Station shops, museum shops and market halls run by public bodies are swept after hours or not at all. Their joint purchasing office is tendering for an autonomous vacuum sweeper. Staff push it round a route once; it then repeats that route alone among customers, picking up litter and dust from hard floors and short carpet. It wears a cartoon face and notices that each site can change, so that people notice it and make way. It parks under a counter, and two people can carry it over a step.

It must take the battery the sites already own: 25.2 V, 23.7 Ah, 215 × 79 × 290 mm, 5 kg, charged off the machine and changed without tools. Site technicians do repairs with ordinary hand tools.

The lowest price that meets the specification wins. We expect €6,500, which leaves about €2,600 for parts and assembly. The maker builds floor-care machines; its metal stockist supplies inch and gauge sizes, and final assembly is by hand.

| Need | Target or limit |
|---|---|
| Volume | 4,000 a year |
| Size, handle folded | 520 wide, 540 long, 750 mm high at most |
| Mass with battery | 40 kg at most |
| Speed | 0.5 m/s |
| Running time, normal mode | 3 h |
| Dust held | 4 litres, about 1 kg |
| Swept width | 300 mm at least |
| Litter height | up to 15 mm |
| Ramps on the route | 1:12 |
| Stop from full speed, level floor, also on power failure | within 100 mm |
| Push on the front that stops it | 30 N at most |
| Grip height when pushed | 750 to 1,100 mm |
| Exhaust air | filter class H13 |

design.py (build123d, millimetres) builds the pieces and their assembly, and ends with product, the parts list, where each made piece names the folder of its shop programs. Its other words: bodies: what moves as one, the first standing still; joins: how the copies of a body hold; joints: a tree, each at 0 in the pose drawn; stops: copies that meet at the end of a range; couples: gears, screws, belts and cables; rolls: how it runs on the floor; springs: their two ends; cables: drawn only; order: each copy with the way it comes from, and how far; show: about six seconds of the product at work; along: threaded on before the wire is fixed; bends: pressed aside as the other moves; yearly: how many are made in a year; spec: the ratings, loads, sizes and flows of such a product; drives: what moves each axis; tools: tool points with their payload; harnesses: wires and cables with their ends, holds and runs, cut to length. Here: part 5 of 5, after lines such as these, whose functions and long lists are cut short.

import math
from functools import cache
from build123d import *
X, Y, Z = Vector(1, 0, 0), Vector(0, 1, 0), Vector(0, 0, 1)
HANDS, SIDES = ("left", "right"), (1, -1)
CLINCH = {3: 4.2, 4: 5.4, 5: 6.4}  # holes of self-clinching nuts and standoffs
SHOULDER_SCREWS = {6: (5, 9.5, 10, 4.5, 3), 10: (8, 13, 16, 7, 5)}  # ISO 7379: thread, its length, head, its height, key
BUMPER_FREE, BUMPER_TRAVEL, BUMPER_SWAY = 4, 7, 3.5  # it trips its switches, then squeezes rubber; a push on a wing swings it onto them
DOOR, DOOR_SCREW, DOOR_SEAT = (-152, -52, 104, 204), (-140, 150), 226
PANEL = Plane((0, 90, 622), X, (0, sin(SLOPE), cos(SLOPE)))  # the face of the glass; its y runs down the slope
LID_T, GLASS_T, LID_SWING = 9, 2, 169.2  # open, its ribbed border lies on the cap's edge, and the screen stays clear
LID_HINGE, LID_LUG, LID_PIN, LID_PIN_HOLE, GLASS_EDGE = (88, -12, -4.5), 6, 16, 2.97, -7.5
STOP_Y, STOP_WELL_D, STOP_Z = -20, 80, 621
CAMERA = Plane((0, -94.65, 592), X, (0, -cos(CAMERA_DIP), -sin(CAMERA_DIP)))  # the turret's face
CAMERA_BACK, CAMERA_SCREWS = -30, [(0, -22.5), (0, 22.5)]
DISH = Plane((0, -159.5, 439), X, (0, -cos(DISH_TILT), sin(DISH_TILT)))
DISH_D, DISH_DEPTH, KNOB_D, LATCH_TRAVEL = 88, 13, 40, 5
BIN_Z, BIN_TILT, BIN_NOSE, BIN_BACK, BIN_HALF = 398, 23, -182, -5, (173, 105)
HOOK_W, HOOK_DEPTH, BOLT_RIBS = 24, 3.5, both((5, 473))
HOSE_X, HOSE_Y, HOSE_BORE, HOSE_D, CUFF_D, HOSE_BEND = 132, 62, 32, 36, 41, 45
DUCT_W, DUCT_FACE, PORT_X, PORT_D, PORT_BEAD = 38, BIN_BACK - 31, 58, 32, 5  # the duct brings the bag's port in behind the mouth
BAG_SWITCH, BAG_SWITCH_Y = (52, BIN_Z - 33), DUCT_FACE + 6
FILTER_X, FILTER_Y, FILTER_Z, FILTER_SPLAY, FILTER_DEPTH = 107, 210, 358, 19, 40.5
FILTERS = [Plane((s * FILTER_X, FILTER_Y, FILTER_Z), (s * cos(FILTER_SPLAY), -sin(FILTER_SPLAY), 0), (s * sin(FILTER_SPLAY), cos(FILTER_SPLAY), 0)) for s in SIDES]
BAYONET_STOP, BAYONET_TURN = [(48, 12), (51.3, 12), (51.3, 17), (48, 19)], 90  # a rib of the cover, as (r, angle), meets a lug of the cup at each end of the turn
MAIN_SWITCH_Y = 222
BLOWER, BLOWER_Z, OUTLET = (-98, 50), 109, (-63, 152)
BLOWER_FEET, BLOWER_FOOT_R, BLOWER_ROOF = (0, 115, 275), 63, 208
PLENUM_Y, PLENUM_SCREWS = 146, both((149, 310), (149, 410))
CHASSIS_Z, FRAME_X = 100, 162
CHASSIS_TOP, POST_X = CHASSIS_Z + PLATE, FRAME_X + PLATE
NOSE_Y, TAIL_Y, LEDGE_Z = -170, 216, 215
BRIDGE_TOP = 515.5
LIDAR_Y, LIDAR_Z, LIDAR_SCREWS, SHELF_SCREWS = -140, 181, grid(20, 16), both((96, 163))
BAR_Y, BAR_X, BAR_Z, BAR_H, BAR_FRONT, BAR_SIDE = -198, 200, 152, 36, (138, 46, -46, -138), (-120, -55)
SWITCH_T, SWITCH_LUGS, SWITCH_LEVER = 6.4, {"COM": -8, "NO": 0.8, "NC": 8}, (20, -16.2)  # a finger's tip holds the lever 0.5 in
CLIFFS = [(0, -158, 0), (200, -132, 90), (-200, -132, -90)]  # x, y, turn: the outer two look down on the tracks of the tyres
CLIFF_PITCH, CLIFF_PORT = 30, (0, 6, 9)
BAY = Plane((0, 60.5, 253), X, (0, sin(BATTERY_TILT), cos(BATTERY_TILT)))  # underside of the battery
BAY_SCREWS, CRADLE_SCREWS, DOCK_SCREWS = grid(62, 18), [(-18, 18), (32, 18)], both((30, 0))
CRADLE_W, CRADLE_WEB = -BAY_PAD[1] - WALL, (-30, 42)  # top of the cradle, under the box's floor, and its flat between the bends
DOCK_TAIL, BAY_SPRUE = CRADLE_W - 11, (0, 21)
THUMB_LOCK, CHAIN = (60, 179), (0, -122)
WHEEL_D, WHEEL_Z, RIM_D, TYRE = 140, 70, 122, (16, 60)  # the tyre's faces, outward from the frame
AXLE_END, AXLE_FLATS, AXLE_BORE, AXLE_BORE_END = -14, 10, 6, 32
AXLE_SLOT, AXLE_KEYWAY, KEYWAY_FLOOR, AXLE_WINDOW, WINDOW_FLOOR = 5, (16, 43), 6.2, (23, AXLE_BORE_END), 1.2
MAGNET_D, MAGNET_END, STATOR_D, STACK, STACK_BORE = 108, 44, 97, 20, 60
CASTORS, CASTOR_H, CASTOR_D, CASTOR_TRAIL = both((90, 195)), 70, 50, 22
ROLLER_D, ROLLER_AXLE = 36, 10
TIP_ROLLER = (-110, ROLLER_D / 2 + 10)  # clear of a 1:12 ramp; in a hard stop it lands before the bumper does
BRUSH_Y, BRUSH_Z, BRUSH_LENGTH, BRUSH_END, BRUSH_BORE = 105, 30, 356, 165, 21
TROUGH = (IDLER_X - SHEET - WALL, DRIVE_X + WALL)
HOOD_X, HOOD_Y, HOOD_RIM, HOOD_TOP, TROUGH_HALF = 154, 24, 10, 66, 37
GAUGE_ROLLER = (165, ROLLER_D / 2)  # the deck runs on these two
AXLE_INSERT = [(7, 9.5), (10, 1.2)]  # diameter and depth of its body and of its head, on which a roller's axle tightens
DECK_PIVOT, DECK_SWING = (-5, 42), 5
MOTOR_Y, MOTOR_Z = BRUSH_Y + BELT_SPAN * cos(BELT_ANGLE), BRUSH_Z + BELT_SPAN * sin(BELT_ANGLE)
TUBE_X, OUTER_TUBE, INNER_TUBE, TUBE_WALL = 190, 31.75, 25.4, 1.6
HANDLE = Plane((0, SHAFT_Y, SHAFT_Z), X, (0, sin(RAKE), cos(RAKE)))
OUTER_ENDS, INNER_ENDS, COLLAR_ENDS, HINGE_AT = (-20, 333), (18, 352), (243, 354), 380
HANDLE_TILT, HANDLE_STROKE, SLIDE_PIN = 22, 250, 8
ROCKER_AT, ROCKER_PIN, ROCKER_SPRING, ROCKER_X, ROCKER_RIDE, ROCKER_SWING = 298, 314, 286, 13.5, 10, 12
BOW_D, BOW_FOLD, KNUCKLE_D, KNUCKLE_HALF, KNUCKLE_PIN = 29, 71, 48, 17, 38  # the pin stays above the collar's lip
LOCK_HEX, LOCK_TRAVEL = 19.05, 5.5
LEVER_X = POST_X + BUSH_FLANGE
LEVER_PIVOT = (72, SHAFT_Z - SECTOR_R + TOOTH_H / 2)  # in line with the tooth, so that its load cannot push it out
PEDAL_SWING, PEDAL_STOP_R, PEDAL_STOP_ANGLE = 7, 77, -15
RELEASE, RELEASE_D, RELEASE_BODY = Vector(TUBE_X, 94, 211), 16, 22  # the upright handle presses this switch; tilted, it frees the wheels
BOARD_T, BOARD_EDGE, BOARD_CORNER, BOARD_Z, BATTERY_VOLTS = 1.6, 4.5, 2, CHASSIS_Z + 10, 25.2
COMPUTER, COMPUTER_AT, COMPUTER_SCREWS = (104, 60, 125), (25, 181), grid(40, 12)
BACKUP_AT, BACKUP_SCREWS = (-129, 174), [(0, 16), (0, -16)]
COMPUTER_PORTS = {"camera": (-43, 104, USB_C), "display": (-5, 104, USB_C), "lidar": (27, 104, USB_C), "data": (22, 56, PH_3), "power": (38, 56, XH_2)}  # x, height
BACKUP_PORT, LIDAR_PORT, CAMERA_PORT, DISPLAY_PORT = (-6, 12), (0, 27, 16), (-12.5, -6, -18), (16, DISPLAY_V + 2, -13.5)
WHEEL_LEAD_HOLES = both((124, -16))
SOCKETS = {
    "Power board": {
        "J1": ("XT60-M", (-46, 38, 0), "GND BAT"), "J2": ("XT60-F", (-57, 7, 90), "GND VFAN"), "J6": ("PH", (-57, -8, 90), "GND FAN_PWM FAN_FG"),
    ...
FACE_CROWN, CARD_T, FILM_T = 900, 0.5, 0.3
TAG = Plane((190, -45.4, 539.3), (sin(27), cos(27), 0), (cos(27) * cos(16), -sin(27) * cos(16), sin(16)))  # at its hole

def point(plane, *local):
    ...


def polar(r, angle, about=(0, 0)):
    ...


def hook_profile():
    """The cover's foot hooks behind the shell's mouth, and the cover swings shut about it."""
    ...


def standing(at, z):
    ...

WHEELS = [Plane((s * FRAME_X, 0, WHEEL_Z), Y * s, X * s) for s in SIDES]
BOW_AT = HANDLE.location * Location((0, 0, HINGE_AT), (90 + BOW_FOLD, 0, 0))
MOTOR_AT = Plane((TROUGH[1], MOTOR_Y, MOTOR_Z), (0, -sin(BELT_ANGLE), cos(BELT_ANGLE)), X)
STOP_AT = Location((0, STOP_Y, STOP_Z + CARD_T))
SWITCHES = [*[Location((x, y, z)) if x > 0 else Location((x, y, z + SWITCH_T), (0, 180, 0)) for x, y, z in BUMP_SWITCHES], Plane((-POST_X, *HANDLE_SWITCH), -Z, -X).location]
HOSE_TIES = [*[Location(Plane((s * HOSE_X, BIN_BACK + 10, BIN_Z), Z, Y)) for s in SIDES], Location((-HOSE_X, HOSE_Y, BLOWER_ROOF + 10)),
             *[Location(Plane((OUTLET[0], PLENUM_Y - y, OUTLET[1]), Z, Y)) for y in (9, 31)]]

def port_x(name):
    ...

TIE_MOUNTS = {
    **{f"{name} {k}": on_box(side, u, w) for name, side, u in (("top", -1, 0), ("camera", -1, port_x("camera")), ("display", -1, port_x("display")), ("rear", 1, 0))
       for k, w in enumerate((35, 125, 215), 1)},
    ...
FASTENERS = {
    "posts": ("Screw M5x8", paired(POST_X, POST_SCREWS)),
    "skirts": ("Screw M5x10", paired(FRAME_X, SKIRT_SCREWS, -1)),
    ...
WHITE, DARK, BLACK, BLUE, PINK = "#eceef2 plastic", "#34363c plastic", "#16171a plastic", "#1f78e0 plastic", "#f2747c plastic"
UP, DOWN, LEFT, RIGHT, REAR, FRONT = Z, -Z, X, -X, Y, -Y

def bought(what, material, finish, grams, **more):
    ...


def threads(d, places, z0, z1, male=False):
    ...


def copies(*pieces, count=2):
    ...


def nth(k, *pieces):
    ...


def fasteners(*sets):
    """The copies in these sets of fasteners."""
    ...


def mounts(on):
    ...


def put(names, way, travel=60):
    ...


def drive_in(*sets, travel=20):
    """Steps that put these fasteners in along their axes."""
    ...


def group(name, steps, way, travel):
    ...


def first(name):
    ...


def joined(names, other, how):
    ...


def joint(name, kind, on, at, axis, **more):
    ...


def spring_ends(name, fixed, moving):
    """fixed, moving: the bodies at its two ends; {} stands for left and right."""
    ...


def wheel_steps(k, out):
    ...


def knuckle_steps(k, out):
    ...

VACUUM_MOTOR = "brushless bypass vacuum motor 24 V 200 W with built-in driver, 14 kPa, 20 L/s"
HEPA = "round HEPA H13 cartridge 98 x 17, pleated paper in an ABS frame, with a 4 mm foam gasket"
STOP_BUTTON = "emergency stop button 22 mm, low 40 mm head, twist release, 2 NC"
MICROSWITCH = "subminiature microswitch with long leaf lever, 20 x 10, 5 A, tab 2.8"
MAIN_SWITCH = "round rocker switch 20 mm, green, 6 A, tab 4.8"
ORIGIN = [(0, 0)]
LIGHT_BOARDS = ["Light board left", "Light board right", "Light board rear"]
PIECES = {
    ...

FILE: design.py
    "Battery pad": bought("self-adhesive rubber foot 20 x 8, 60 Shore A", "rubber", "black rubber", 3),
    "Rubber stop": bought("rubber buffer 15 x 17 with stud M4", "rubber", "black rubber", 6, threads=threads(4, ORIGIN, 0, 6, True)),
    "Bumper buffer": bought("rubber buffer 20 x 15 with stud M4, 70 Shore A, 160 N/mm", "rubber", "black rubber", 9, threads=threads(4, ORIGIN, 0, 6, True)),
    "Blower": bought(VACUUM_MOTOR, "steel", "zinc steel", 480),
    "Impeller": bought(VACUUM_MOTOR, "aluminium", "aluminium", 110),
    "Suction hose": bought("polyurethane stretch hose, 32 bore, with cuffs, 380 long", "TPU", "grey plastic", 90),
    "Blower hose": bought("polyurethane hose, 32 bore, with cuffs, 240 long", "TPU", "grey plastic", 57),
    "Exhaust hose": bought("silicone hose coupler, 28 bore, 38 long", "silicone", "black rubber", 18),
    **{name: bought(f"nylon ratchet hose tie 4.8 wide, 220 N, closed to {d}", "pa6", WHITE, 1.3, flexible=True) for name, d in (("Hose tie", HOSE_D), ("Cuff tie", CUFF_D))},
    "Dust bag": bought("paper dust bag 4.0 L with card collar and rubber diaphragm", "paper", "#d8c9a6 paper", 40, flexible=True),
    "HEPA filter": bought(HEPA, "ABS", "#6b6d70 plastic", 38),
    "HEPA gasket": bought(HEPA, "foam", "black foam", 0.6),
    "Battery": bought("lithium-ion battery pack 25.2 V 23.7 Ah, 7S, with protection board and thermistor", "PC-ABS V0", BLACK, 5000),
    "Battery dock": bought("blind-mate battery connector, 2 poles, 40 A, with leads", "pbt", BLACK, 25, threads=threads(3, DOCK_SCREWS, CRADLE_W, CRADLE_W - 6)),
    "Secondary battery": bought("lithium-ion backup pack 7.2 V 5.2 Ah with charger, protection board and thermistor", "PC-ABS V0", BLACK, 230, threads=threads(4, BACKUP_SCREWS, 0, 8)),
    "Computer": bought("navigation computer 12 V 20 W with LTE modem, pager radio and fan", "aluminium", "aluminium", 1100, threads=threads(4, COMPUTER_SCREWS, 0, 8)),
    "Lidar": bought("2D scanning lidar, 240 degrees, USB, 5 V 2.5 W", "PC", BLACK, 170, threads=threads(3, LIDAR_SCREWS, 0, 6)),
    "Camera": bought("2D and 3D depth camera 90 x 25 x 25, USB, 5 V 2 W", "aluminium", BLACK, 72, threads=threads(3, CAMERA_SCREWS, CAMERA_BACK, CAMERA_BACK + 6)),
    "Display": bought("7 inch touch display module with four mounting ears, USB-C, 5 V 3 W", "glass", "#b9d6ee plastic", 220),
    "Cliff sensor": bought("infrared distance sensor 5 V, 40 to 300 mm", "ABS", BLACK, 5),
    "Microswitch": bought(MICROSWITCH, "pbt", BLACK, 1.6),
    "Switch lever": bought(MICROSWITCH, "stainless steel 301", "stainless steel", 0.3, flexible=True),
    "Bag switch": bought("snap-in plunger switch 12 mm, 0.5 A, with JST PH socket", "pa6", BLACK, 4),
    "Release switch": bought("snap-in plunger switch 16 mm, 4 poles NO, 5 A, with leads", "pa6", BLACK, 12),
    "Main switch": bought(MAIN_SWITCH, "pa6", BLACK, 5),
    "Main switch rocker": bought(MAIN_SWITCH, "PC", "#15945c plastic", 1),
    "Stop button body": bought(STOP_BUTTON, "pa6", "#e6b812 plastic", 14, threads=threads(22, ORIGIN, -13, -0.5, True)),
    "Stop button head": bought(STOP_BUTTON, "pa6", "#d8262c plastic", 14),
    "Stop button nut": bought(STOP_BUTTON, "pa6", "grey plastic", 4, threads=threads(22, ORIGIN, -9.5, -3.5)),
    "Stop button contacts": bought(STOP_BUTTON, "pa6", "grey plastic", 28),
    "Grommet": bought("rubber grommet, 20 hole, 15 bore", "rubber", "black rubber", 2, flexible=True),
    "Tag tie": bought("nylon loop tie, 2 x 200", "pa6", WHITE, 0.7, flexible=True),
    "Tie mount": bought("self-adhesive cable tie mount 13 x 13", "pa6", WHITE, 0.4),
    "Wave washer": bought("wave spring washer 6.4 x 11, 15 N at 0.6 high", "stainless steel 301", "stainless steel", 0.1, flexible=True),
    "Pad sleeve": bought("headed steel compression limiter 5.3 x 8 x 7, head 11 x 1", "mild steel S235", "zinc steel", 2.1),
    "Headed insert M5": bought("headed heat-set insert M5 x 9.5, body 7, head 10 x 1.2", "stainless steel 303", "stainless steel", 1.9, threads=threads(5, ORIGIN, 0, -AXLE_INSERT[0][1])),
    "Weld nut": bought("hexagon weld nut DIN 929 M5", "mild steel S235", "black paint", 1.7, threads=threads(5, ORIGIN, 0, 4)),
    "Lid pin": bought("parallel pin ISO 2338 3 m6 x 16", "stainless steel 304", "stainless steel", 0.9),
    "Rocker pivot": bought("slotted spring pin ISO 8752 3 x 8", "spring steel", "blackened steel", 0.3),
    "Knuckle pin": bought("slotted spring pin ISO 8752 4 x 26", "spring steel", "blackened steel", 1.6),
    "Core pin": bought("slotted spring pin ISO 8752 4 x 22", "spring steel", "blackened steel", 1.4),
    "Slide pin": bought("slotted spring pin 4 x 27, ASME B18.8.2, 5/32 by 1-1/16 inch", "spring steel", "blackened steel", 1.7),
    "Foot pin": bought("slotted spring pin ISO 8752 5 x 30", "spring steel", "blackened steel", 2.8),
    "Rocker pin": bought("half-length grooved pin ISO 8741 5 x 12", "steel", "steel", 1.8),
    # Machine screws without a lock nut, set screws and axle nuts are set with threadlocker, which is not listed
    **{f"Shoulder screw {d}x{n}": bought(f"shoulder screw {d} x {n}, M{thread}, ISO 7379, 12.9", "alloy steel 12.9", "blackened steel", grams, threads=threads(thread, ORIGIN, 0, -tail, True))
       for d, n, grams in ((6, 10, 6), (6, 16, 7.3), (6, 30, 10.4), (10, 10, 21)) for thread, tail, *_ in [SHOULDER_SCREWS[d]]},
    **{name: {"bought": f"{standard} {name.split()[-1]}", "finish": "blackened steel"} for name, _ in FASTENERS.values()
       for kind, standard in (("Screw", "ISO7380"), ("Cap screw", "ISO4762"), ("Tapping screw", "TAPPING")) if name.startswith(kind)},
    **{name: {"bought": what} for name, what in (
        ("Nut M4", "ISO4032 M4"), ("Lock nut M5", "ISO7040 M5"), ("Lock nut M8", "ISO7040 M8"), ("Axle nut", "ISO4032 M12"),
        *[(f"Clinch nut M{d}", f"CLINCH M{d}") for d in CLINCH], ("Standoff M3x10", "STANDOFF M3x10"), ("Standoff M3x4", "STANDOFF M3x4"),
        ("E-clip", "DIN6799 6"), ("Insert M5", "INSERT M5x8"), ("Insert M6", "INSERT M6x10"), ("Set screw", "ISO4026 M3x4"))},
    **{f"{where} bearing {race}": bought(f"sealed ball bearing {size}-2RS", "bearing steel 100Cr6", "steel", grams)
       for where, size, weights in (("Wheel", 6201, (10, 27)), ("Brush", 608, (3, 9))) for race, grams in zip(("inner", "outer"), weights)},
}

BODIES = {
    "frame": ["Chassis-1"],
    "bumper": nth(1, "Bumper front", "Bumper left", "Bumper right", "Bumper bar", "Bumper sign") + fasteners("bar", "bumper guides", "bumper inserts"),
    "deck": nth(1, "Brush housing", "Hood apron", "Hopper tray", "Deck yoke", "Motor plate", "Belt guard", "Brush motor", "Belt")
    + copies("Bearing holder", "Felt ring", "Brush bearing outer", "Pivot bush") + fasteners("yoke", "yoke nuts", "motor", "holders", "holder nuts", "guard", "guard nuts", "gauge axles", "axle inserts"),
    "brush": nth(1, "Brush core", "Drive spindle", "Idler spindle", "E-clip", "Brush spring", "Brush pulley") + ["Set screw-2"] + copies("Brush cap", "Brush bearing inner") + copies("Bristle strip", count=4),
    "brush motor": nth(1, "Brush motor rotor", "Motor pulley", "Set screw"),
    "blower": ["Impeller-1"],
    "handle tilt": nth(1, "Handle shaft", "Shaft spacer", "Lock sector") + copies("Outer tube", "Tube foot", "Foot pin", "Guide bush", "Collar", "Rocker spring") + fasteners("rocker pivots"),
    "handle slide": copies("Inner tube", "Slide bush", "Slide pin", "Knuckle outer", "Knuckle inner", "Knuckle pin", "Lock spring"),
    "bow": ["Bow core-1", *copies("Bow half", "Bow eye", "Core pin")],
    "pedal": ["Pedal-1", "Pedal lever-1", *copies("Pedal bush"), *fasteners("pedal")],
    "lid": nth(1, "Display lid", "Display glass", "Display", "Start bezel", "Start key", "Key board") + copies("Mode key", "Lid pin") + fasteners("key board", "display") + mounts("Display-1"),
    "latch": nth(1, "Latch knob", "Latch bolt") + fasteners("latch"),
    "thumb lock": ["Thumb lock-1"],
    "stop button": ["Stop button head-1"],
}
JOINS = [
    *[join for sheet, sets in (("Chassis", ("board posts", "cliff nuts", "flange nuts", "chassis nuts")), ("Bridge", ("light posts", "bridge nuts")), ("Post left", ["left post nuts"]),
                               ("Post right", ["right post nuts"]), ("Cradle", ["cradle nuts"]), ("Deck yoke", ["yoke nuts"]), ("Motor plate", ["guard nuts"]))
      for join in joined(fasteners(*sets), f"{sheet}-1", "press")],
    *[[nut, post, "press"] for nut, post in zip(fasteners("bracket nuts"), copies("Turret post"))],
    # All inserts are knurled and melted in
    *joined(fasteners("bumper inserts"), "Bumper front-1", "press"), *joined(fasteners("cap inserts"), "Turret cap-1", "press"),
    *joined(fasteners("axle inserts"), "Brush housing-1", "press"),
    *joined(fasteners("skirt inserts")[:2], "Skirt left-1", "press"), *joined(fasteners("skirt inserts")[2:], "Skirt right-1", "press"),
    ["Shaft bush-1", "Post left-1", "press"], ["Shaft bush-2", "Post right-1", "press"],
    *joined(copies("Pivot bush"), "Deck yoke-1", "press"), *joined(copies("Pedal bush"), "Pedal lever-1", "press"),
    *joined(copies("Brush cap"), "Brush core-1", "glue"), *joined(nth(1, "Hopper tray", "Hood apron"), "Brush housing-1", "snap"),
    ["Brush bearing inner-1", "Drive spindle-1", "press"], *joined(["Brush bearing inner-2", "Brush spring-1"], "Idler spindle-1", "press"),
    # Plastics are welded by vibration or ultrasound; their weld ribs are not drawn
    *joined(nth(1, "Chamber front", "Bag duct"), "Bag chamber-1", "weld"), *joined(nth(1, "Plenum back", "Filter cup left", "Filter cup right"), "Plenum-1", "weld"),
    ["Bow half-1", "Bow half-2", "weld"], ["Bin gasket-1", "Chamber front-1", "glue"], ["Bag switch-1", "Bag chamber-1", "snap"], ["Dust bag-1", "Bag duct-1", "press"],
    *joined(nth(1, "Suction hose", "Blower hose"), "Bag chamber-1", "press"), ["Blower hose-1", "Blower housing-1", "press"],
    ["Exhaust hose-1", "Blower-1", "press"], ["Exhaust hose-1", "Plenum back-1", "press"],
    *[[f"Hose tie-{k}", f"{hose} hose-1", "tie"] for k, hose in enumerate(("Suction", "Blower", "Blower", "Exhaust", "Exhaust"), 1)],
    ["Cuff tie-1", "Suction hose-1", "tie"],  # this cuff and its tie ride on the deck, and the hose stretches
    ["Main switch-1", "Rear shell-1", "snap"], ["Release switch-1", "Post left-1", "snap"],
    *joined(copies("Shell plug"), "Rear shell-1", "press"), *joined(copies("Top plug", count=6), "Top cover-1", "press"),
    *joined(copies("Battery pad", count=4), "Battery box-1", "glue"), *joined(copies("Grommet"), "Chassis-1", "snap"), *joined(copies("Bow clip"), "Turret cap-1", "press"),
    *joined(copies("Side light guide", "Rear light guide"), "Top cover-1", "glue"), *joined(nth(1, "Camera bezel", "Camera window"), "Turret front-1", "glue"),
    *joined(nth(1, "Display lid", "Start bezel"), "Display glass-1", "glue"),
    ["Weld nut-1", "Bridge-1", "weld"], ["Lock sector-1", "Handle shaft-1", "weld"],
    # The cut-outs are stuck on and follow the skin; they are drawn flat, or bowed one way
    *joined(nth(1, "Glasses", "Smile", "Tongue") + copies("Eye"), "Dustbin cover-1", "glue"), *joined(copies("Cheek"), "Front shell-1", "glue"),
    ["Bumper sign-1", "Bumper front-1", "glue"],
    *[["Tag tie-1", piece, "tie"] for piece in nth(1, "Lift grip", "Tag")],  # the tag dangles in its loop
    *[[mount, on, "glue"] for mount, (on, _) in zip(copies("Tie mount", count=len(TIE_MOUNTS)), TIE_MOUNTS.values())],
]
HINGE = point(HANDLE, 0, 0, HINGE_AT)
BOW_FREE = {f"{hand} bow lock": LOCK_TRAVEL for hand in HANDS}
BOW_UP = {**BOW_FREE, "bow": 60}
SLIDE_FREE = {f"{hand} rocker": ROCKER_RIDE for hand in HANDS}  # the sprung pins ride on the tubes, and catch at each end of the stroke
JOINTS = [
    joint("bumper", "slide", "frame", (0, NOSE_Y, BAR_Z), REAR, range=[0, BUMPER_TRAVEL]),  # struck high, low or on a wing it tilts or skews on its guides
    joint("deck", "hinge", "frame", (0, *DECK_PIVOT), LEFT, range=[-DECK_SWING, DECK_SWING], holds_by="load"),
    joint("brush", "hinge", "deck", (0, BRUSH_Y, BRUSH_Z), LEFT),
    joint("brush motor", "hinge", "deck", MOTOR_AT.origin, LEFT),
    joint("blower", "hinge", "frame", (*BLOWER, BLOWER_Z), UP),
    joint("pedal", "hinge", "frame", (-LEVER_X, *LEVER_PIVOT), RIGHT, range=[0, PEDAL_SWING]),
    joint("handle tilt", "hinge", "frame", HANDLE.origin, RIGHT, range=[0, HANDLE_TILT], after={**BOW_UP, "pedal": PEDAL_SWING}, holds_by=["Pedal lever-1", "Lock sector-1"]),
    joint("handle slide", "slide", "handle tilt", HINGE, HANDLE.z_dir, range=[0, HANDLE_STROKE], after={**BOW_UP, **SLIDE_FREE}, holds_by=["Rocker pin-1", "Inner tube-1"]),
    joint("bow", "hinge", "handle slide", HINGE, RIGHT, range=[0, 2 * BOW_FOLD], after=BOW_FREE, holds_by=["Lock pin-1", "Knuckle outer-1"]),
    joint("lid", "hinge", "frame", point(PANEL, *LID_HINGE), LEFT, range=[0, LID_SWING], after={**BOW_FREE, "bow": 120}),
    joint("latch", "slide", "frame", DISH.origin, -DISH.y_dir, range=[0, LATCH_TRAVEL]),
    joint("thumb lock", "hinge", "frame", (*THUMB_LOCK, BRIDGE_TOP), UP, holds_by=["Wave washer-1", "Thumb lock-1"]),
    joint("stop button", "slide", "frame", STOP_AT.position, DOWN, range=[0, 5]),
]

for k, (hand, s) in enumerate(zip(HANDS, SIDES), 1):
    BODIES |= {
        f"{hand} wheel": nth(k, "Wheel hub", "Hub cover", "Tyre", "Wheel rotor", "Encoder ring") + [f"Wheel bearing outer-{2 * k - n}" for n in (1, 0)] + fasteners(f"{hand} hub"),
        f"{hand} castor swivel": [f"Castor fork-{k}"], f"{hand} castor wheel": [f"Castor wheel-{k}"],
        f"{hand} gauge roller": [f"Roller-{k}"], f"{hand} tip roller": [f"Roller-{k + 2}"],
        f"{hand} rocker": nth(k, "Rocker", "Rocker pin"), f"{hand} bow lock": nth(k, "Lock pin", "Lock button"), f"{hand} filter cover": [f"Filter cover-{k}"]}
    JOINTS += [
        joint(f"{hand} wheel", "hinge", "frame", point(WHEELS[k - 1], 0, 0, sum(TYRE) / 2), LEFT),
        joint(f"{hand} castor swivel", "hinge", "frame", (*CASTORS[k - 1], CASTOR_H), UP),
        joint(f"{hand} castor wheel", "hinge", f"{hand} castor swivel", (CASTORS[k - 1][0], CASTORS[k - 1][1] + CASTOR_TRAIL, CASTOR_D / 2), LEFT),
        joint(f"{hand} gauge roller", "hinge", "deck", (s * (HOOD_X + ROLLER_AXLE / 2), *GAUGE_ROLLER), LEFT),
        joint(f"{hand} tip roller", "hinge", "frame", (s * (FRAME_X + ROLLER_AXLE / 2), *TIP_ROLLER), LEFT),
        joint(f"{hand} rocker", "hinge", "handle tilt", point(HANDLE, s * (TUBE_X + ROCKER_X), 0, ROCKER_AT), HANDLE.y_dir * s, range=[0, ROCKER_SWING]),
        joint(f"{hand} filter cover", "hinge", "frame", FILTERS[k - 1].origin, FILTERS[k - 1].z_dir, range=[0, BAYONET_TURN], holds_by=nth(k, "HEPA filter", "Filter cover")),  # a bayonet: it comes off at 30 degrees
        joint(f"{hand} bow lock", "slide", "bow", HINGE + X * s * TUBE_X, X * -s, range=[0, LOCK_TRAVEL])]
    JOINS += [[*nth(k, a, b), how] for a, b, how in (
        ("Wheel stator", "Wheel axle", "press"), ("Encoder head", "Wheel stator", "glue"), ("Encoder ring", "Hub cover", "glue"), ("Wheel rotor", "Wheel hub", "glue"),
        ("Tyre", "Wheel hub", "glue"), ("Brush bearing outer", "Bearing holder", "press"), ("Felt ring", "Bearing holder", "glue"), ("Lift strap", "Lift grip", "weld"),
        ("Insert M6", "Lift grip", "press"), ("Collar", "Outer tube", "glue"), ("Foot pin", "Tube foot", "press"), ("Foot pin", "Outer tube", "press"),
        ("Slide bush", "Inner tube", "press"), ("Knuckle pin", "Inner tube", "press"), ("Knuckle outer", "Knuckle inner", "weld"), ("Rocker pin", "Rocker", "press"),
        ("Lock button", "Lock pin", "press"), ("Slide pin", "Inner tube", "press"), ("Slide pin", "Slide bush", "press"), ("Core pin", "Bow eye", "press"),
        ("Pad plug", "Rest pad", "press"))]
    JOINS += [[f"Wheel bearing outer-{2 * k - 1}", f"Hub cover-{k}", "press"], [f"Wheel bearing outer-{2 * k}", f"Wheel hub-{k}", "press"],
              *joined([f"Rocker pivot-{2 * k - n}" for n in (1, 0)], f"Collar-{k}", "press"), [f"Lid pin-{k}", "Display lid-1", "press"], [f"Foot pin-{k}", "Handle shaft-1", "press"],
              [f"Core pin-{k}", "Bow core-1", "press"]]

ORDER = [
    first("Chassis-1"), *drive_in("cliff nuts", "flange nuts", "chassis nuts", travel=80), put(fasteners("board posts"), DOWN, 20), put(copies("Grommet"), UP, 20), put("Rubber stop-1", DOWN, 20),
    put(["Power board-1", "Control board-1", "Driver board-3"], UP, 30), *drive_in("boards", travel=10),
    put("Motor ring-1", UP, 50), put(nth(1, "Blower", "Impeller"), UP, 100), put("Inlet ring-1", UP), put("Blower housing-1", UP, 110), *drive_in("blower"),
    put("Exhaust hose-1", REAR, 40),
    {"group": "pedal", "steps": [first("Pedal lever-1"), put("Pedal bush-1", LEFT), put("Pedal bush-2", RIGHT), put("Pedal-1", RIGHT), *drive_in("pedal")]},
    *group("left post", [first("Post left-1"), *drive_in("left post nuts"), put("Shaft bush-1", LEFT), put("Release switch-1", REAR, 30), put(mounts("Post left-1"), RIGHT, 20)], LEFT, 60),
    *group("right post", [first("Post right-1"), *drive_in("right post nuts", "spring guide", "spring guide nut"), put("Shaft bush-2", RIGHT), put(mounts("Post right-1"), LEFT, 20),
                          put(nth(5, "Microswitch", "Switch lever"), RIGHT), *drive_in("handle switch"), put("Pedal spring-1", UP, 30),
                          {"put": ["@pedal"], "path": [[0, 0, 24], [-60, 0, 0]]}, *group("shaft", [first("Handle shaft-1"), put("Lock sector-1", RIGHT)], RIGHT, 420),
                          *drive_in("lock pivots", "lock nuts", "pedal stop", "pedal stop nut", travel=30)], RIGHT, 420),
    *drive_in("posts", "chain"),
    put("Secondary battery-1", REAR, 100), *drive_in("backup"),
    put(copies("Castor post"), DOWN), *drive_in("castors"),
    *[put(nth(k, "Castor head", "Castor fork", "Castor wheel"), DOWN) for k in (1, 2)],
    put(copies("Cliff sensor", count=3) + mounts("Chassis-1")[:-2], UP, 30), put(mounts("Chassis-1")[-2:], REAR, 20), put(copies("Bumper buffer", count=4), FRONT, 20),
    *[put(nth(k, "Microswitch", "Switch lever"), way, 40) for k, way in enumerate((UP, UP, REAR, REAR), 1)], *drive_in("cliff sensors", "bumper switches"),

    # The brush deck
    {"group": "brush", "steps": [first("Brush core-1"), put(copies("Bristle strip", count=4), LEFT, 370), put("Brush cap-1", LEFT), put("Brush cap-2", RIGHT)]},
    *[{"group": f"{kind} end", "steps": [first(f"Bearing holder-{k}"), put(nth(k, "Brush bearing inner", "Brush bearing outer"), way), put(f"{kind.title()} spindle-1", way),
                                         put(f"Felt ring-{k}", way)]} for k, kind, way in ((1, "drive", RIGHT), (2, "idler", LEFT))],
    {"group": "deck", "steps": [
        first("Deck yoke-1"), *drive_in("yoke nuts"), put("Pivot bush-1", LEFT), put("Pivot bush-2", RIGHT), put("Brush housing-1", REAR, 80), *drive_in("yoke"),
        *drive_in("axle inserts"), put("Roller-1", LEFT), put("Roller-2", RIGHT), *drive_in("gauge axles", travel=25),
        *group("motor", [first("Motor plate-1"), *drive_in("guard nuts"), put(nth(1, "Brush motor", "Brush motor rotor"), RIGHT), *drive_in("motor")], LEFT, 80),
        *drive_in("holders"), put("@brush", DOWN, 80), put("Brush spring-1", RIGHT), put("@drive end", LEFT), put("@idler end", RIGHT), put("E-clip-1", FRONT, 15),
        *drive_in("holder nuts"), put(nth(1, "Motor pulley", "Brush pulley"), LEFT), *drive_in("pulleys", travel=6), put("Belt-1", LEFT), put("Belt guard-1", LEFT), *drive_in("guard"),
        put("Hood apron-1", DOWN, 20)]},
    put(copies("Float spring"), DOWN), put("@deck", DOWN, 140), *drive_in("deck pivots", "deck nuts", travel=25),
    put(copies("Rubber washer"), DOWN), *drive_in("float rods", "float nuts", travel=45),
    put("Hopper tray-1", DOWN),

    # Lower handle and wheels
    put("Shaft spacer-1", LEFT),
    *[step for k, out in ((1, LEFT), (2, RIGHT)) for step in group(f"tube {k}", [first(f"Outer tube-{k}"), put(f"Tube foot-{k}", -HANDLE.z_dir)], out, 60)],
    put(copies("Foot pin"), HANDLE.y_dir, 40),
    *wheel_steps(1, LEFT), *wheel_steps(2, RIGHT),
    put("Roller-3", LEFT), put("Roller-4", RIGHT), *drive_in("tip axles", "tip nuts", travel=25),

    # Skirts, bumper and what lies in the base
    *group("left skirt", [first("Skirt left-1"), drive_in("skirt inserts")[0]], LEFT, 80),
    *group("right skirt", [first("Skirt right-1"), drive_in("skirt inserts")[1]], RIGHT, 80), *drive_in("skirts", travel=50),
    put("Computer-1", REAR, 100), *drive_in("computer"), put(mounts("Computer-1"), LEFT, 20),
    *group("lidar", [first("Lidar shelf-1"), put("Lidar-1", UP), *drive_in("lidar")], REAR, 60), *drive_in("shelf"),
    put(copies("Bumper spring", count=4), FRONT),
    *group("bumper", [first("Bumper front-1"), *drive_in("bumper inserts"), put("Bumper bar-1", REAR), put("Bumper left-1", LEFT), put("Bumper right-1", RIGHT), *drive_in("bar")], FRONT, 200),
    *drive_in("bumper guides", travel=70),
    *[{"put": [f"Driver board-{k}"], "path": [[0, 0, 40], [-s * 20, 0, 90]]} for k, s in enumerate(SIDES, 1)], *drive_in("wheel drivers", travel=10),

    # Battery bay and air path
    *group("cradle", [first("Cradle-1"), *drive_in("cradle nuts"), put(mounts("Cradle-1"), -BAY.z_dir)], UP, 40), *drive_in("cradle"),
    *group("battery box", [first("Battery box-1"), put("Battery dock-1", -BAY.z_dir), *drive_in("dock"), put(copies("Battery pad", count=4), BAY.z_dir, 300),
                           put(mounts("Battery box-1")[:-3], FRONT), put(mounts("Battery box-1")[-3:], REAR)], BAY.z_dir, 300), *drive_in("bay"),
    put("Lidar deck-1", UP, 70), *drive_in("lidar deck"), put("Shell floor-1", UP, 40), *drive_in("floor"),
    put(nth(1, "Suction hose", "Blower hose"), UP, 220),
    *group("bag chamber", [first("Bag chamber-1"), put(nth(1, "Bag duct", "Bag switch"), FRONT), put("Chamber front-1", FRONT), put("Bin gasket-1", FRONT)], FRONT, 60), *drive_in("chamber"),
    *group("plenum", [first("Plenum back-1"), put("Plenum-1", REAR), put(nth(1, "Filter cup left", "Filter cup right"), REAR)], REAR, 90), *drive_in("plenum"),
    {"put": [*copies("Hose tie", count=len(HOSE_TIES)), "Cuff tie-1"], "in_place": "tied"},
    put("Rear skirt-1", REAR, 160), put(copies("Rest pad"), REAR), *drive_in("pad sleeves", "rest pads", "rear skirt", travel=60), put(copies("Pad plug"), REAR, 15),
    {"put": ["Service door-1"], "turn": {"at": [DOOR[1] - 6, DOOR_SEAT + 10, 0], "axis": list(DOWN), "angle": 2.5}, "path": [[-4, 0, 0], [0, 40, 0]]}, *drive_in("door"),
    {"group": "rear shell", "steps": [first("Rear shell-1"), put(nth(1, "Main switch", "Main switch rocker"), REAR)]},
    {"put": ["@rear shell"], "path": [[0, 14, 0], list(HANDLE.z_dir * 260)]}, *drive_in("wings"),

    # The top, built aside
    *[{"group": f"lift handle {k}", "steps": [first(f"Lift grip-{k}"), put(f"Lift strap-{k}", UP, 130), put(f"Insert M6-{k}", DOWN)]} for k in (1, 2)],
    {"group": "cap", "steps": [first("Turret cap-1"), *drive_in("cap inserts"), put(copies("Bow clip") + ["Stop disc-1"], UP),
                               put(nth(1, "Stop button body", "Stop button head"), UP), put("Stop button nut-1", DOWN), put("Stop button contacts-1", DOWN)]},
    {"group": "camera", "steps": [first("Turret bracket-1"), put(copies("Turret post"), UP), *drive_in("bracket nuts"), put(mounts("Turret post-2"), RIGHT, 10),
                                  put("Camera-1", CAMERA.z_dir), *drive_in("camera"),
                                  put("Turret front-1", FRONT, 90), *drive_in("turret front"), put("Camera bezel-1", CAMERA.z_dir), put("Camera window-1", CAMERA.z_dir)]},
    {"group": "bridge", "steps": [first("Bridge-1"), *drive_in("weld nut", "bridge nuts"), put(fasteners("light posts"), UP, 20), put(nth(1, *LIGHT_BOARDS) + mounts("Bridge-1"), DOWN), *drive_in("lights")]},
    *group("top", [first("Top cover-1"), put("@camera", FRONT, 100), put(["@lift handle 1"], UP), put(["@lift handle 2"], UP), put("@cap", UP, 90), *drive_in("lift heads"),
                   put("@bridge", DOWN), *drive_in("bracket", "bridge", "lift feet", travel=30), put(copies("Rear light guide"), DOWN)], UP, 100),
    *drive_in("top", "post heads", "rear shell", travel=30), put(copies("Top plug", count=6), UP, 15), put(copies("Shell plug"), REAR, 15),
    put("Front shell-1", FRONT, 350), *drive_in("front shell", travel=30),
    put("Side light guide-1", LEFT + FRONT), put("Side light guide-2", RIGHT + FRONT),

    # What the operator takes out, and the lid
    {"put": ["Dust bag-1"], "in_place": "opened"},
    {"group": "dustbin cover", "steps": [first("Dustbin cover-1"), put("Latch knob-1", DISH.z_dir),
                             *group("latch bolt", [first("Latch bolt-1"), put("Latch spring-1", -DISH.y_dir, 30)], -DISH.z_dir, 30), *drive_in("latch"),
                             put("Inner lid-1", REAR), *drive_in("inner lid", travel=30)]},
    {"put": ["@dustbin cover"], "turn": {"at": [0, *hook_profile()[0]], "axis": list(LEFT), "angle": 5}, "path": [[0, 0.5, HOOK_DEPTH + 1.2], [0, -80, 0]]},
    *[step for k, cup in enumerate(FILTERS, 1) for step in (
        put(nth(k, "HEPA filter", "HEPA gasket"), cup.z_dir), {**put(f"Filter cover-{k}", cup.z_dir), "turn": {"at": list(cup.origin), "axis": list(cup.z_dir), "angle": 30}})],
    put("Battery-1", BAY.z_dir, 400), put("Thumb lock-1", UP), put("Wave washer-1", UP), *drive_in("thumb lock", travel=40),
    *group("lid", [first("Display lid-1"), put("Display glass-1", PANEL.z_dir), put("Start bezel-1", PANEL.z_dir), put(["Display-1", "Start key-1", *copies("Mode key")], -PANEL.z_dir),
                   put(["Key board-1", *mounts("Display-1")], -PANEL.z_dir), *drive_in("key board", "display")], PANEL.z_dir, 60),
    put("Lid pin-1", LEFT, 40), put("Lid pin-2", RIGHT, 40),

    # The upper handle
    *group("handle", [first("Bow core-1"), put(copies("Bow eye"), -Plane(BOW_AT).y_dir), put("Core pin-1", LEFT, 30), put("Core pin-2", RIGHT, 30),
                      put("Bow half-1", Plane(BOW_AT).z_dir), put("Bow half-2", -Plane(BOW_AT).z_dir),
                      *knuckle_steps(1, LEFT), *knuckle_steps(2, RIGHT)], HANDLE.z_dir, 340),
    *[step for k, out in ((1, LEFT), (2, RIGHT)) for step in (
        put(f"Rocker spring-{k}", out), *group(f"rocker {k}", [first(f"Rocker-{k}"), put(f"Rocker pin-{k}", -out)], out, 40))],
    *[{"put": [name], "path": [list(Plane(at).z_dir * 8.6), list(X * math.copysign(40, at.position.X))]} for name, at in zip(fasteners("rocker pivots"), FASTENERS["rocker pivots"][1])],

    # The shop's cut-outs
    put(nth(1, "Glasses", "Smile", "Tongue", "Bumper sign") + copies("Eye", "Cheek"), FRONT), put("Tag-1", TAG.z_dir), {"put": ["Tag tie-1"], "in_place": "tied"},
]

# ================================================================ Wiring

# Free lengths between the plugs, ties and breakouts of each harness
CUT_LENGTHS = {
    "Link": [75], "Left power": [205], "Right power": [215], "Brush power": [140], "Left commands": [100], "Right commands": [85], "Brush commands": [195],
    "Blower": [53, 41, 90, 26, 29], "Computer power": [95], "Computer data": [95], "Backup": [85], "Cliff 1": [70], "Cliff 2": [85, 95], "Cliff 3": [85, 95],
    "Left bumper": [60, 31, 145, 95], "Right bumper": [60, 31, 145, 95], "Handle switch": [170, 75], "Brakes": [75, 150, 145, 140, 170],
    "Left motor": [125, 70, 26, 33], "Right motor": [125, 70, 26, 33],
    "Brush motor": [125, 60, 90], "Battery": [110], "Lidar": [57, 200], "Camera": [57, 150, 95, 95, 45], "Display": [57, 150, 95, 95, 210, 24],
    "Camera lead": [105, 56], "Stop lead": [95, 95],
    "Rear": [182, 135, 95, 95, 112], "Top": [210, 95, 95, 50, 130, 205, 65, 32, 115, 100, 115, 100],
}
SIGNAL_COLOURS = "white yellow blue green orange violet grey brown pink".split()
POWER, CONTROL = "Power board-1", "Control board-1"
TOP_PLUGS = {"stop": ("JST SM 4", (2, 36, 524)), "camera": ("USB-C", (-32, 48, 532))}


def socket(board, ref, **more):
    return {"board": board, "ref": ref, **more}


def terminal(on, by, at, out, row=X, **more):
    return {"on": on, "by": by, "at": list(Vector(at)), "out": list(out), "row": list(row), **more}


def port(name, by):
    return terminal("Computer-1", by, (port_x(name), COMPUTER_AT[1] - COMPUTER[1] / 2, CHASSIS_TOP + COMPUTER_PORTS[name][1]), FRONT)


def lugs(k, contact):
    """A microswitch's common lug, and that of one contact."""
    at = Plane(SWITCHES[k - 1])
    return terminal(f"Microswitch-{k}", "solder", point(at, (SWITCH_LUGS["COM"] + SWITCH_LUGS[contact]) / 2, 10.4, SWITCH_T / 2), at.y_dir, at.x_dir, pitch=SWITCH_LUGS[contact] - SWITCH_LUGS["COM"])


def inline(name, out, mate):
    """One half of a plug pair where the top parts from the base. It is reached through the battery's hatch."""
    by, at = TOP_PLUGS[name]
    return {"by": by, "at": list(at), "out": list(out), "row": list(X), "mates": mate, "after": "@top"}


def ties(name):
    later = {"Bridge-1": {"after": "@top"}, "Display-1": {"after": "@lid"}}
    return {key: {"tie": f"Tie mount-{k}", **breakout(point(at, 0, 0, 6.3), at.y_dir), **later.get(on, {})} for k, (key, (on, at)) in enumerate(TIE_MOUNTS.items(), 1) if key.startswith(name)}


def breakout(at, along):
    return {"at": list(Vector(at)), "along": list(Vector(along).normalized())}


def nets(plug):
    return SOCKETS[plug["board"][:-2]][plug["ref"]][2].split()


def wires(ends, a, b, size, amps, pins=None):
    """From these pins of the board's socket a to the end b, from its first pin on."""
    rows = []
    for k, pin in enumerate(pins or range(1, len(nets(ends[a])) + 1), 1):
        net = nets(ends[a])[pin - 1]
        far = nets(ends[b])[k - 1] if "board" in ends[b] else net
        colour = "black" if net == "GND" else "red" if net in ("BAT", "VFAN", "VDRV", "VRUN", "VLED", "+12V", "+5V") else SIGNAL_COLOURS[pin % len(SIGNAL_COLOURS)]
        rows.append([net if far == net else f"{net}>{far}", f"{a}.{pin}", f"{b}.{k}", f"{size} {colour}", amps])
    return rows


def harness(name, after, ends, runs, *groups, holds=None, covers=(), **more):
    """Runs list ends, holds and the points between them; the covers are on the first runs. A group is the arguments of wires."""
    lengths = iter(CUT_LENGTHS.get(name, []))
    laid = [[word for k, stop in enumerate(run, 1) for word in ([list(Vector(stop))] if not isinstance(stop, str) else [stop, next(lengths, 0)] if k < len(run) else [stop])] for run in runs]
    for k, cover in enumerate(covers):
        laid[k] = {"via": laid[k], "cover": cover}
    return {"name": name, "after": after, "ends": ends, "holds": holds or {}, "runs": laid, "wires": [row for group in groups for row in wires(ends, *group)], **more}


def jumper(name, after, a, b, size, amps, *way):
    return harness(name, after, {"a": a, "b": b}, [["a", *way, "b"]], ("a", "b", size, amps))


def usb(name, after, far, amps, *way):
    return harness(name.title(), after, {"a": port(name, "USB-C"), "b": far}, [["a", *way, "b"]], holds=ties(name),
                   cables=[{"kind": "USB cable", "d": 3.2, "from": "a", "to": "b", "amps": amps}])


BOARDS_IN, SENSORS_IN, COMPUTER_IN, DRIVERS_IN, BOX_IN = (fasteners(key)[-1] for key in ("boards", "bumper switches", "computer", "wheel drivers", "bay"))
HARNESSES = [
    jumper("Link", BOARDS_IN, socket(POWER, "J7"), socket(CONTROL, "J1"), "AWG26", 0.15, (24, -18, 146)),
    jumper("Left power", DRIVERS_IN, socket(POWER, "J3"), socket("Driver board-1", "J1"), "AWG18", 2.1, (22, 4, 166), (92, -80, 160)),
    jumper("Right power", DRIVERS_IN, socket(POWER, "J4"), socket("Driver board-2", "J1"), "AWG18", 2.1, (-6, -10, 156), (-110, -82, 160)),
    jumper("Brush power", BOARDS_IN, socket(POWER, "J5"), socket("Driver board-3", "J1"), "AWG18", 2.8, (10, 50, 152), (12, 116, 152)),
    jumper("Left commands", DRIVERS_IN, socket(CONTROL, "J2"), socket("Driver board-1", "J4", keyed="label"), "AWG26", 0.05, (88, -72, 142)),
    jumper("Right commands", DRIVERS_IN, socket(CONTROL, "J3"), socket("Driver board-2", "J4", keyed="label"), "AWG26", 0.05, (-84, -84, 142)),
    jumper("Brush commands", BOARDS_IN, socket(CONTROL, "J4"), socket("Driver board-3", "J4"), "AWG26", 0.05, (44, -16, 146), (26, 96, 146)),
    harness("Blower", "Impeller-1", {"power": socket(POWER, "J2"), "speed": socket(POWER, "J6"),
                                                "motor": terminal("Blower-1", "lead", (*polar(34, -55, BLOWER), 123), FRONT, pitch=3),
                                                "driver": terminal("Blower-1", "lead", (*polar(34, -52, BLOWER), 129), FRONT, pitch=1.1)},
            [["power", (-18, 36, 150), "fork"], ["speed", "fork"], ["fork", (-50, -22, 138), "notch"], ["notch", "motor"], ["notch", "driver"]],
            ("power", "motor", "AWG14 silicone", 7.9), ("speed", "driver", "AWG26", 0.01),
            holds={"fork": breakout((-22, 10, 148), (-0.3, -1, 0)), "notch": breakout((-77, -4, 125), REAR)}),
    jumper("Computer power", COMPUTER_IN, socket(POWER, "J9"), port("power", "JST XH 2"), "AWG22", 2.4, (72, 104, 156)),
    jumper("Computer data", COMPUTER_IN, socket(POWER, "J10"), port("data", "JST PH 3"), "AWG26", 0.01, (56, 104, 156)),
    harness("Backup", COMPUTER_IN, {"a": terminal("Secondary battery-1", "lead", (BACKUP_AT[0] + 21, 160, CHASSIS_TOP + BACKUP_PORT[1]), LEFT, REAR, pitch=2),
                                   "b": terminal("Computer-1", "JST XH 2", (COMPUTER_AT[0] - COMPUTER[0] / 2, COMPUTER_AT[1] + BACKUP_PORT[0], CHASSIS_TOP + BACKUP_PORT[1]), RIGHT, REAR)},
            [["a", "b"]], wires=[["BACKUP", "a.1", "b.1", "AWG22 red", 1.5], ["GND", "a.2", "b.2", "AWG22 black", 1.5]]),
    *[harness(f"Cliff {k}", SENSORS_IN, {"a": socket(CONTROL, f"J{k + 4}"), "b": terminal(f"Cliff sensor-{k}", "JST PH 3", point(at, *CLIFF_PORT), at.y_dir, at.x_dir)},
              [["a", (0.3 * at.origin.X, -114, 134), *ties(f"cliff {k}"), "b"]], ("a", "b", "AWG26", 0.03), holds=ties(f"cliff {k}"))
      for k, at in enumerate((Plane(standing(at, CHASSIS_TOP)) for at in CLIFFS), 1)],
    *[harness(f"{hand.title()} bumper", SENSORS_IN, {"a": socket(CONTROL, f"J{k + 7}"), "low": lugs(k, "NC"), "high": lugs(k + 2, "NC")},
              [["a", (s * 26, -110, 136), "fork"], ["fork", "low"],
               ["fork", (s * 90, -146, 111), (s * 130, -153, 111), f"{hand} bumper", (s * 138, -150, 176), (s * 138, -124, 196), "high"]],
              holds={"fork": breakout((s * 42, -130, 116), (s * 0.6, -1, -0.6)), **ties(f"{hand} bumper")},
              wires=[[net, "a.1", "low.1", "AWG26 yellow", 0.01], [f"{net}_MID", "low.2", "high.1", "AWG26 white", 0.01], ["GND", "a.2", "high.2", "AWG26 black", 0.01]])
      for k, (hand, s, net) in enumerate(zip(HANDS, SIDES, ("BUMP_L", "BUMP_R")), 1)],
    harness("Handle switch", SENSORS_IN, {"a": socket(CONTROL, "J10"), "b": lugs(5, "NO")}, [["a", (-66, -34, 150), (-138, -14, 180), "handle", (-159, 52, 200), (-172, 62, 208), "b"]],
            ("a", "b", "AWG26", 0.01), holds=ties("handle")),
    harness("Brakes", DRIVERS_IN, {"switch": terminal("Release switch-1", "lead", RELEASE - Y * RELEASE_BODY, FRONT, pitch=0.4),
                                   **{hand: socket(f"Driver board-{k}", "J5", keyed="length") for k, hand in enumerate(HANDS, 1)}},
            [["switch", (184, 56, 211), (163, 50, 210), "brake 1"], ["brake 1", (140, -8, 194), (100, -48, 168), "left"],
             ["brake 1", (140, 0, 190), (104, -14, 140), "brake 2", "brake 3", (-82, -20, 128), (-100, -46, 168), (-130, -54, 164), "right"]], holds=ties("brake"),
            wires=[[f"{hand[0].upper()}_{net}>{net}", f"switch.{4 * k + pin}", f"{hand}.{pin}", f"AWG22 {SIGNAL_COLOURS[4 * k + pin]}", 2.1]
                   for k, hand in enumerate(HANDS) for pin, net in enumerate(nets(socket("Driver board-1", "J5")), 1)]),
    *[harness(f"{hand.title()} motor", DRIVERS_IN,
              {"phases": socket(f"Driver board-{k}", "J2", fitted_in_place=True), "sensors": socket(f"Driver board-{k}", "J3", fitted_in_place=True),
               "motor": terminal(f"Wheel stator-{k}", "lead", point(WHEELS[k - 1], 0, STACK_BORE / 2, AXLE_WINDOW[1] - 2.6), DOWN, REAR, pitch=0.2)},
              [["axle", (s * 128, -10, 82), (*WHEEL_LEAD_HOLES[k - 1], CHASSIS_TOP), (s * 122, -12, 140), "fork"],
               ["motor", point(WHEELS[k - 1], 0, 9, AXLE_WINDOW[1] - 3), point(WHEELS[k - 1], 0, 0, AXLE_WINDOW[0] - 3), "axle"], ["fork", "phases"], ["fork", "sensors"]],
              holds={"axle": {"by": "glue", "on": f"Wheel axle-{k}", **breakout(point(WHEELS[k - 1], 0, 0, AXLE_END + 3), X)}, "fork": breakout((s * 116, -36, 150), (0, -0.5, -1))},
              covers=("shrink", "sleeve"))
      for k, (hand, s) in enumerate(zip(HANDS, SIDES), 1)],
    harness("Brush motor", mounts("Computer-1")[0], {"phases": socket("Driver board-3", "J2"), "sensors": socket("Driver board-3", "J3"),
                                                     "motor": terminal("Brush motor-1", "lead", (TROUGH[1] - 54, MOTOR_Y, MOTOR_Z + 21), UP, pitch=0.3)},
            [["motor", (114, 184, 182), (92, 200, 176), "brush 1"], ["brush 1", "phases"], ["brush 1", (82, 124, 160), "sensors"]], holds=ties("brush")),
    jumper("Battery", BOX_IN, socket(POWER, "J1"), terminal("Battery dock-1", "lead", point(BAY, 0, 0, DOCK_TAIL), -BAY.z_dir, pitch=8), "AWG12 silicone", 16.5, (-6, 60, 180)),
    usb("lidar", BOX_IN, terminal("Lidar-1", "USB-C", Vector(LIDAR_PORT) + (0, LIDAR_Y, LIDAR_Z), REAR), 0.5, "lidar 0", (40, 8, 204)),
    usb("camera", BOX_IN, inline("camera", DOWN, "Camera lead.a"), 0.4, "camera 0", (-18, 54, 223), (-18, 20, 217), (-18, 13.5, 254), "camera 1", "camera 2", "camera 3"),
    harness("Camera lead", fasteners("camera")[-1], {"a": inline("camera", UP, "Camera.b"), "b": terminal("Camera-1", "USB-C", point(CAMERA, *CAMERA_PORT), RIGHT, CAMERA.y_dir)},
            [["a", (-44, 24, 582), "turret", "b"]], holds=ties("turret"), cables=[{"kind": "USB cable", "d": 3.2, "from": "a", "to": "b", "amps": 0.4}]),
    harness("Stop lead", "Stop button contacts-1",
            {"a": inline("stop", UP, "Top.stop"),
             **{hand: terminal("Stop button contacts-1", "ferrule", (s * 5, STOP_Y, STOP_Z + CARD_T - 47), DOWN, REAR, pitch=20) for hand, s in zip(HANDS, SIDES)}},
            [["a", (s * 4, 20, 552), (s * 5, -6, 540), hand] for hand, s in zip(HANDS, SIDES)],
            wires=[[net, f"a.{k + 1}", f"{HANDS[k // 2]}.{k % 2 + 1}", f"AWG22 {colour}", 0.1]
                   for k, (net, colour) in enumerate(zip(nets(socket(POWER, "J8")), ("red", "blue", "red", "orange")))]),
    usb("display", BOX_IN, terminal("Display-1", "USB-C", point(PANEL, *DISPLAY_PORT), -PANEL.y_dir, after="@lid"), 0.6,
        "display 0", (20, 54, 223), (20, 20, 217), (20, 13.5, 254), "display 1", "display 2", "display 3", (20, 44, 545), (17, 60, 600), "display lid"),
    harness("Rear", BOX_IN, {"board": socket(POWER, "J11"), "switch": terminal("Main switch-1", "spade 4.8", (0, MAIN_SWITCH_Y - 18, FILTER_Z), FRONT, pitch=7), "light": socket("Light board rear-1", "J1")},
            [["board", (35, 94, 190), (6, 116, 242), "rear 1", (0, 150, 350), "switch"], ["rear 1", "rear 2", "rear 3", (14, 176, 496), "light"]],
            ("board", "switch", "AWG22", 0.02, (1, 2)), ("board", "light", "AWG26", 0.09, (3, 4)), holds=ties("rear"), covers=["sleeve"]),
    harness("Top", BOX_IN, {"board": socket(POWER, "J8"), "keys": socket("Key board-1", "J1", after="@lid"),
                            **{hand: socket(f"Light board {hand}-1", "J1", after="@top") for hand in HANDS},
                            "stop": inline("stop", DOWN, "Stop lead.a"),
                            "bag": terminal("Bag switch-1", "JST PH 2", (BAG_SWITCH[0], BAG_SWITCH_Y + 20, BAG_SWITCH[1]), REAR)},
            [["board", (38, 22, 180), (4, 17, 210), (0, 13.7, 256), "top 1", "top 2", "top 3"], ["top 3", "stop"], ["top 2", (12, 44, 406), (44, 34, 402), (54, 20, 374), "bag"],
             ["top 3", (-8, 44, 545), (-14, 78, 598), "top lid 1", "top lid 2", "keys"],
             *[["top 3", (s * 24, 48, 500), f"top {hand}", hand] for hand, s in zip(HANDS, SIDES)]],
            ("board", "stop", "AWG22", 0.1, range(1, 5)), ("board", "bag", "AWG26", 0.01, (5, 6)), ("board", "keys", "AWG26", 0.01, range(7, 11)),
            ("board", "left", "AWG26", 0.07, (11, 12)), ("board", "right", "AWG26", 0.07, (13, 14)),
            holds=ties("top"), covers=["tape"]),
]
for motor in (h for h in HARNESSES if h["name"].endswith("motor")):
    amps, signals = (2.8, 5) if "Brush" in motor["name"] else (2.1, 7)
    rows = wires(motor["ends"], "phases", "motor", "AWG22 PTFE", amps) + wires(motor["ends"], "sensors", "motor", "AWG28", 0.03, range(1, signals + 1))
    motor["wires"] = [[net, start, f"motor.{k}", *rest] for k, (net, start, _, *rest) in enumerate(rows, 1)]

product = {
    "name": "Autonomous vacuum sweeper",
    "yearly": 4000,
    "pieces": PIECES,
    "bodies": BODIES,
    "joins": JOINS,
    "joints": JOINTS,
    "stops": [
        {"joint": "bumper", "at": 0, "between": [fasteners("bumper guides")[0], "Chassis-1"]},
        {"joint": "bumper", "at": BUMPER_TRAVEL, "between": ["Bumper front-1", "Bumper buffer-1"]},
        {"joint": "deck", "at": DECK_SWING, "between": ["Deck yoke-1", "Rubber washer-1"]},
        {"joint": "deck", "at": -DECK_SWING, "between": ["Deck yoke-1", "Rubber stop-1"]},
        *[{"joint": "handle tilt", "at": at, "between": ["Lock sector-1", fasteners("lock pivots")[1]]} for at in (0, HANDLE_TILT)],
        {"joint": "handle slide", "at": 0, "between": ["Slide bush-1", "Tube foot-1"]},
        {"joint": "handle slide", "at": HANDLE_STROKE, "between": ["Slide bush-1", "Guide bush-1"]},
        {"joint": "pedal", "at": 0, "between": ["Pedal lever-1", "Lock sector-1"]},
        {"joint": "pedal", "at": PEDAL_SWING, "between": ["Pedal lever-1", *fasteners("pedal stop")]},
        *[{"joint": "bow", "at": at, "between": ["Bow eye-1", "Knuckle outer-1"]} for at in (0, 2 * BOW_FOLD)],
        {"joint": "lid", "at": 0, "between": ["Display lid-1", "Top cover-1"]},
        {"joint": "lid", "at": LID_SWING, "between": ["Display glass-1", "Turret cap-1"]},
        *[{"joint": "latch", "at": at, "between": ["Latch knob-1", "Dustbin cover-1"]} for at in (0, LATCH_TRAVEL)],
        *[{"joint": f"{hand} filter cover", "at": at, "between": [f"Filter cover-{k}", f"Filter cup {hand}-1"]} for k, hand in enumerate(HANDS, 1) for at in (0, BAYONET_TURN)],
    ],
    "couples": [{"follows": "brush motor", "drive": "brush", "between": ["Motor pulley-1", "Brush pulley-1"], "belt": "Belt-1"}],
    "springs": [*spring_ends("Bumper spring", "frame", "bumper"), *spring_ends("Float spring", "frame", "deck"), *spring_ends("Pedal spring", "frame", "pedal"),
                *spring_ends("Lock spring", "handle slide", "{} bow lock"), *spring_ends("Rocker spring", "handle tilt", "{} rocker"), *spring_ends("Latch spring", "frame", "latch")],
    "bends": [*[[name, "Bumper front-1"] for name in copies("Switch lever", count=4)], ["Switch lever-5", "Lock sector-1"], ["Suction hose-1", "Brush housing-1"]],
    "rolls": {"along": list(FRONT), "wheels": [[f"{hand} {wheel}", f"{piece}-{k}"] for wheel, piece in (("wheel", "Tyre"), ("castor wheel", "Castor wheel"), ("gauge roller", "Roller"))
                                               for k, hand in enumerate(HANDS, 1)]},
    "drives": [
        *[{"joint": f"{hand} wheel", "by": nth(k, "Wheel stator", "Wheel rotor"), "rated": 2.5, "peak": 6, "speed": 410} for k, hand in enumerate(HANDS, 1)],
        {"joint": "brush", "by": ["Brush motor-1", "Brush motor rotor-1"], "rated": 0.3, "peak": 0.6, "speed": 9000},
        {"joint": "blower", "by": ["Blower-1", "Impeller-1"], "rated": 0.05, "peak": 0.08, "speed": 180000},
    ],
    "tools": [{"on": "Bag chamber-1", "at": [30, -60, BIN_Z], "payload_kg": 1}],  # 4 litres of dust
    # Supply rails
    #   VBAT  battery, 25.2 V, 25 A fuse; the main switch pulls the 30 A relay K1        Battery, Rear
    #   VRUN  2.5 A fuse, and a switch that only RUN holds on: both stop contacts        Top, Stop lead
    #   VMOT  30 A relay K2 and its precharge, both behind the first stop contact        Top, Stop lead
    #   VFAN  15 A fuse: the blower's own driver, 7.9 A                                  Blower
    #   VDRV  7.5 A fuse: three MCT8316Z drivers; wheels 2.1 A, brush 2.8 A, 5 A peak    power, commands and motor of each
    #   SAFE  behind the second stop contact: the drivers' brake relays, 0.05 A          Top, Stop lead, Link, commands
    #   +12V  LM2596, 3 A: computer 2.4 A with its backup pack and USB                   Computer power, Backup
    #   VLED  0.5 A fuse from +12V: lights, 0.22 A                                       Top, Rear
    #   +5V   LM2596, 1 A fuse: control board, Hall and cliff sensors, encoders, 0.3 A   Link, Cliff
    #   USB   computer, 5 V: lidar 0.5 A, camera 0.4 A, display 0.6 A                    Lidar, Camera, Camera lead, Display
    # Bumper and handle switches go to the control board, the two bumper switches of a side in series; bag switch and keys reach it by Top and Link.
    # The controller reads VMOT and both stop contacts, and gives no RUN if K2 has stuck. K2 waits until VMOT is precharged.
    # A reset, the watchdog or the loss of +5V lets RUN fall, and SAFE and VMOT with it.
    # Without SAFE or VDRV each wheel's relay parts its motor from the driver and shorts its windings through the release switch (Brakes):
    # the robot stops in 89 mm at the mass limit. Tilting the handle opens that switch, so a dead robot rolls free while it is pushed.
    # The short does not hold: it is parked on the level, and would creep at 0.12 m/s on a 1:12 ramp.
    # One screw of the power board bonds GND to the chassis, and so to the chain.
    "cables": [
        {"d": 3, "finish": "steel", "through": [["frame", [*CHAIN, CHASSIS_Z - 2], list(DOWN)], ["frame", [CHAIN[0], CHAIN[1] + 30, 1.5], list(REAR)]]},
    ],
    "harnesses": HARNESSES,
    "order": ORDER,
    "show": [
        {"move": {"roll": 400, "brush": 3600, "blower": 7200}, "seconds": 2, "steady": True},
        {"move": {"bumper": BUMPER_TRAVEL, "deck": 3}, "seconds": 0.3},
        {"move": {"roll": 200, "bumper": 0, "deck": 0, "brush": 5400, "blower": 10800}, "seconds": 1},
        {"move": {"pedal": PEDAL_SWING, **SLIDE_FREE, **BOW_FREE}, "seconds": 0.3},
        {"move": {"bow": 60}, "seconds": 0.5},
        {"move": {"handle tilt": HANDLE_TILT, "handle slide": HANDLE_STROKE}, "seconds": 1},
        {"move": dict.fromkeys(["pedal", *SLIDE_FREE, *BOW_FREE], 0), "seconds": 0.3},
        {"move": {"roll": 500, "brush": 7200, "blower": 14400}, "seconds": 1.2, "steady": True},
    ],
    "spec": {
        "size": [455, 474, 653], "volts": BATTERY_VOLTS, "watts": 157, "run_hours": 3,  # mean power in normal mode, at most, with the blower at half speed
        "grams": 35000,
        "flows": [{"of": "air", "in": [HOSE_X, HOSE_Y, HOOD_TOP], "out": [PORT_X, DUCT_FACE - 10, BIN_Z], "bore": 24},  # brush to bag
                  {"of": "air", "in": [-HOSE_X, BIN_BACK + 4, BIN_Z], "out": [-HOSE_X, HOSE_Y, BLOWER_ROOF], "bore": 24},  # bag chamber to blower
                  *[{"of": "air", "in": [OUTLET[0], PLENUM_Y - 10, OUTLET[1]], "out": list(point(cup, 0, 0, -FILTER_DEPTH - 12)), "bore": 20} for cup in FILTERS]],  # blower to filters
    },
}
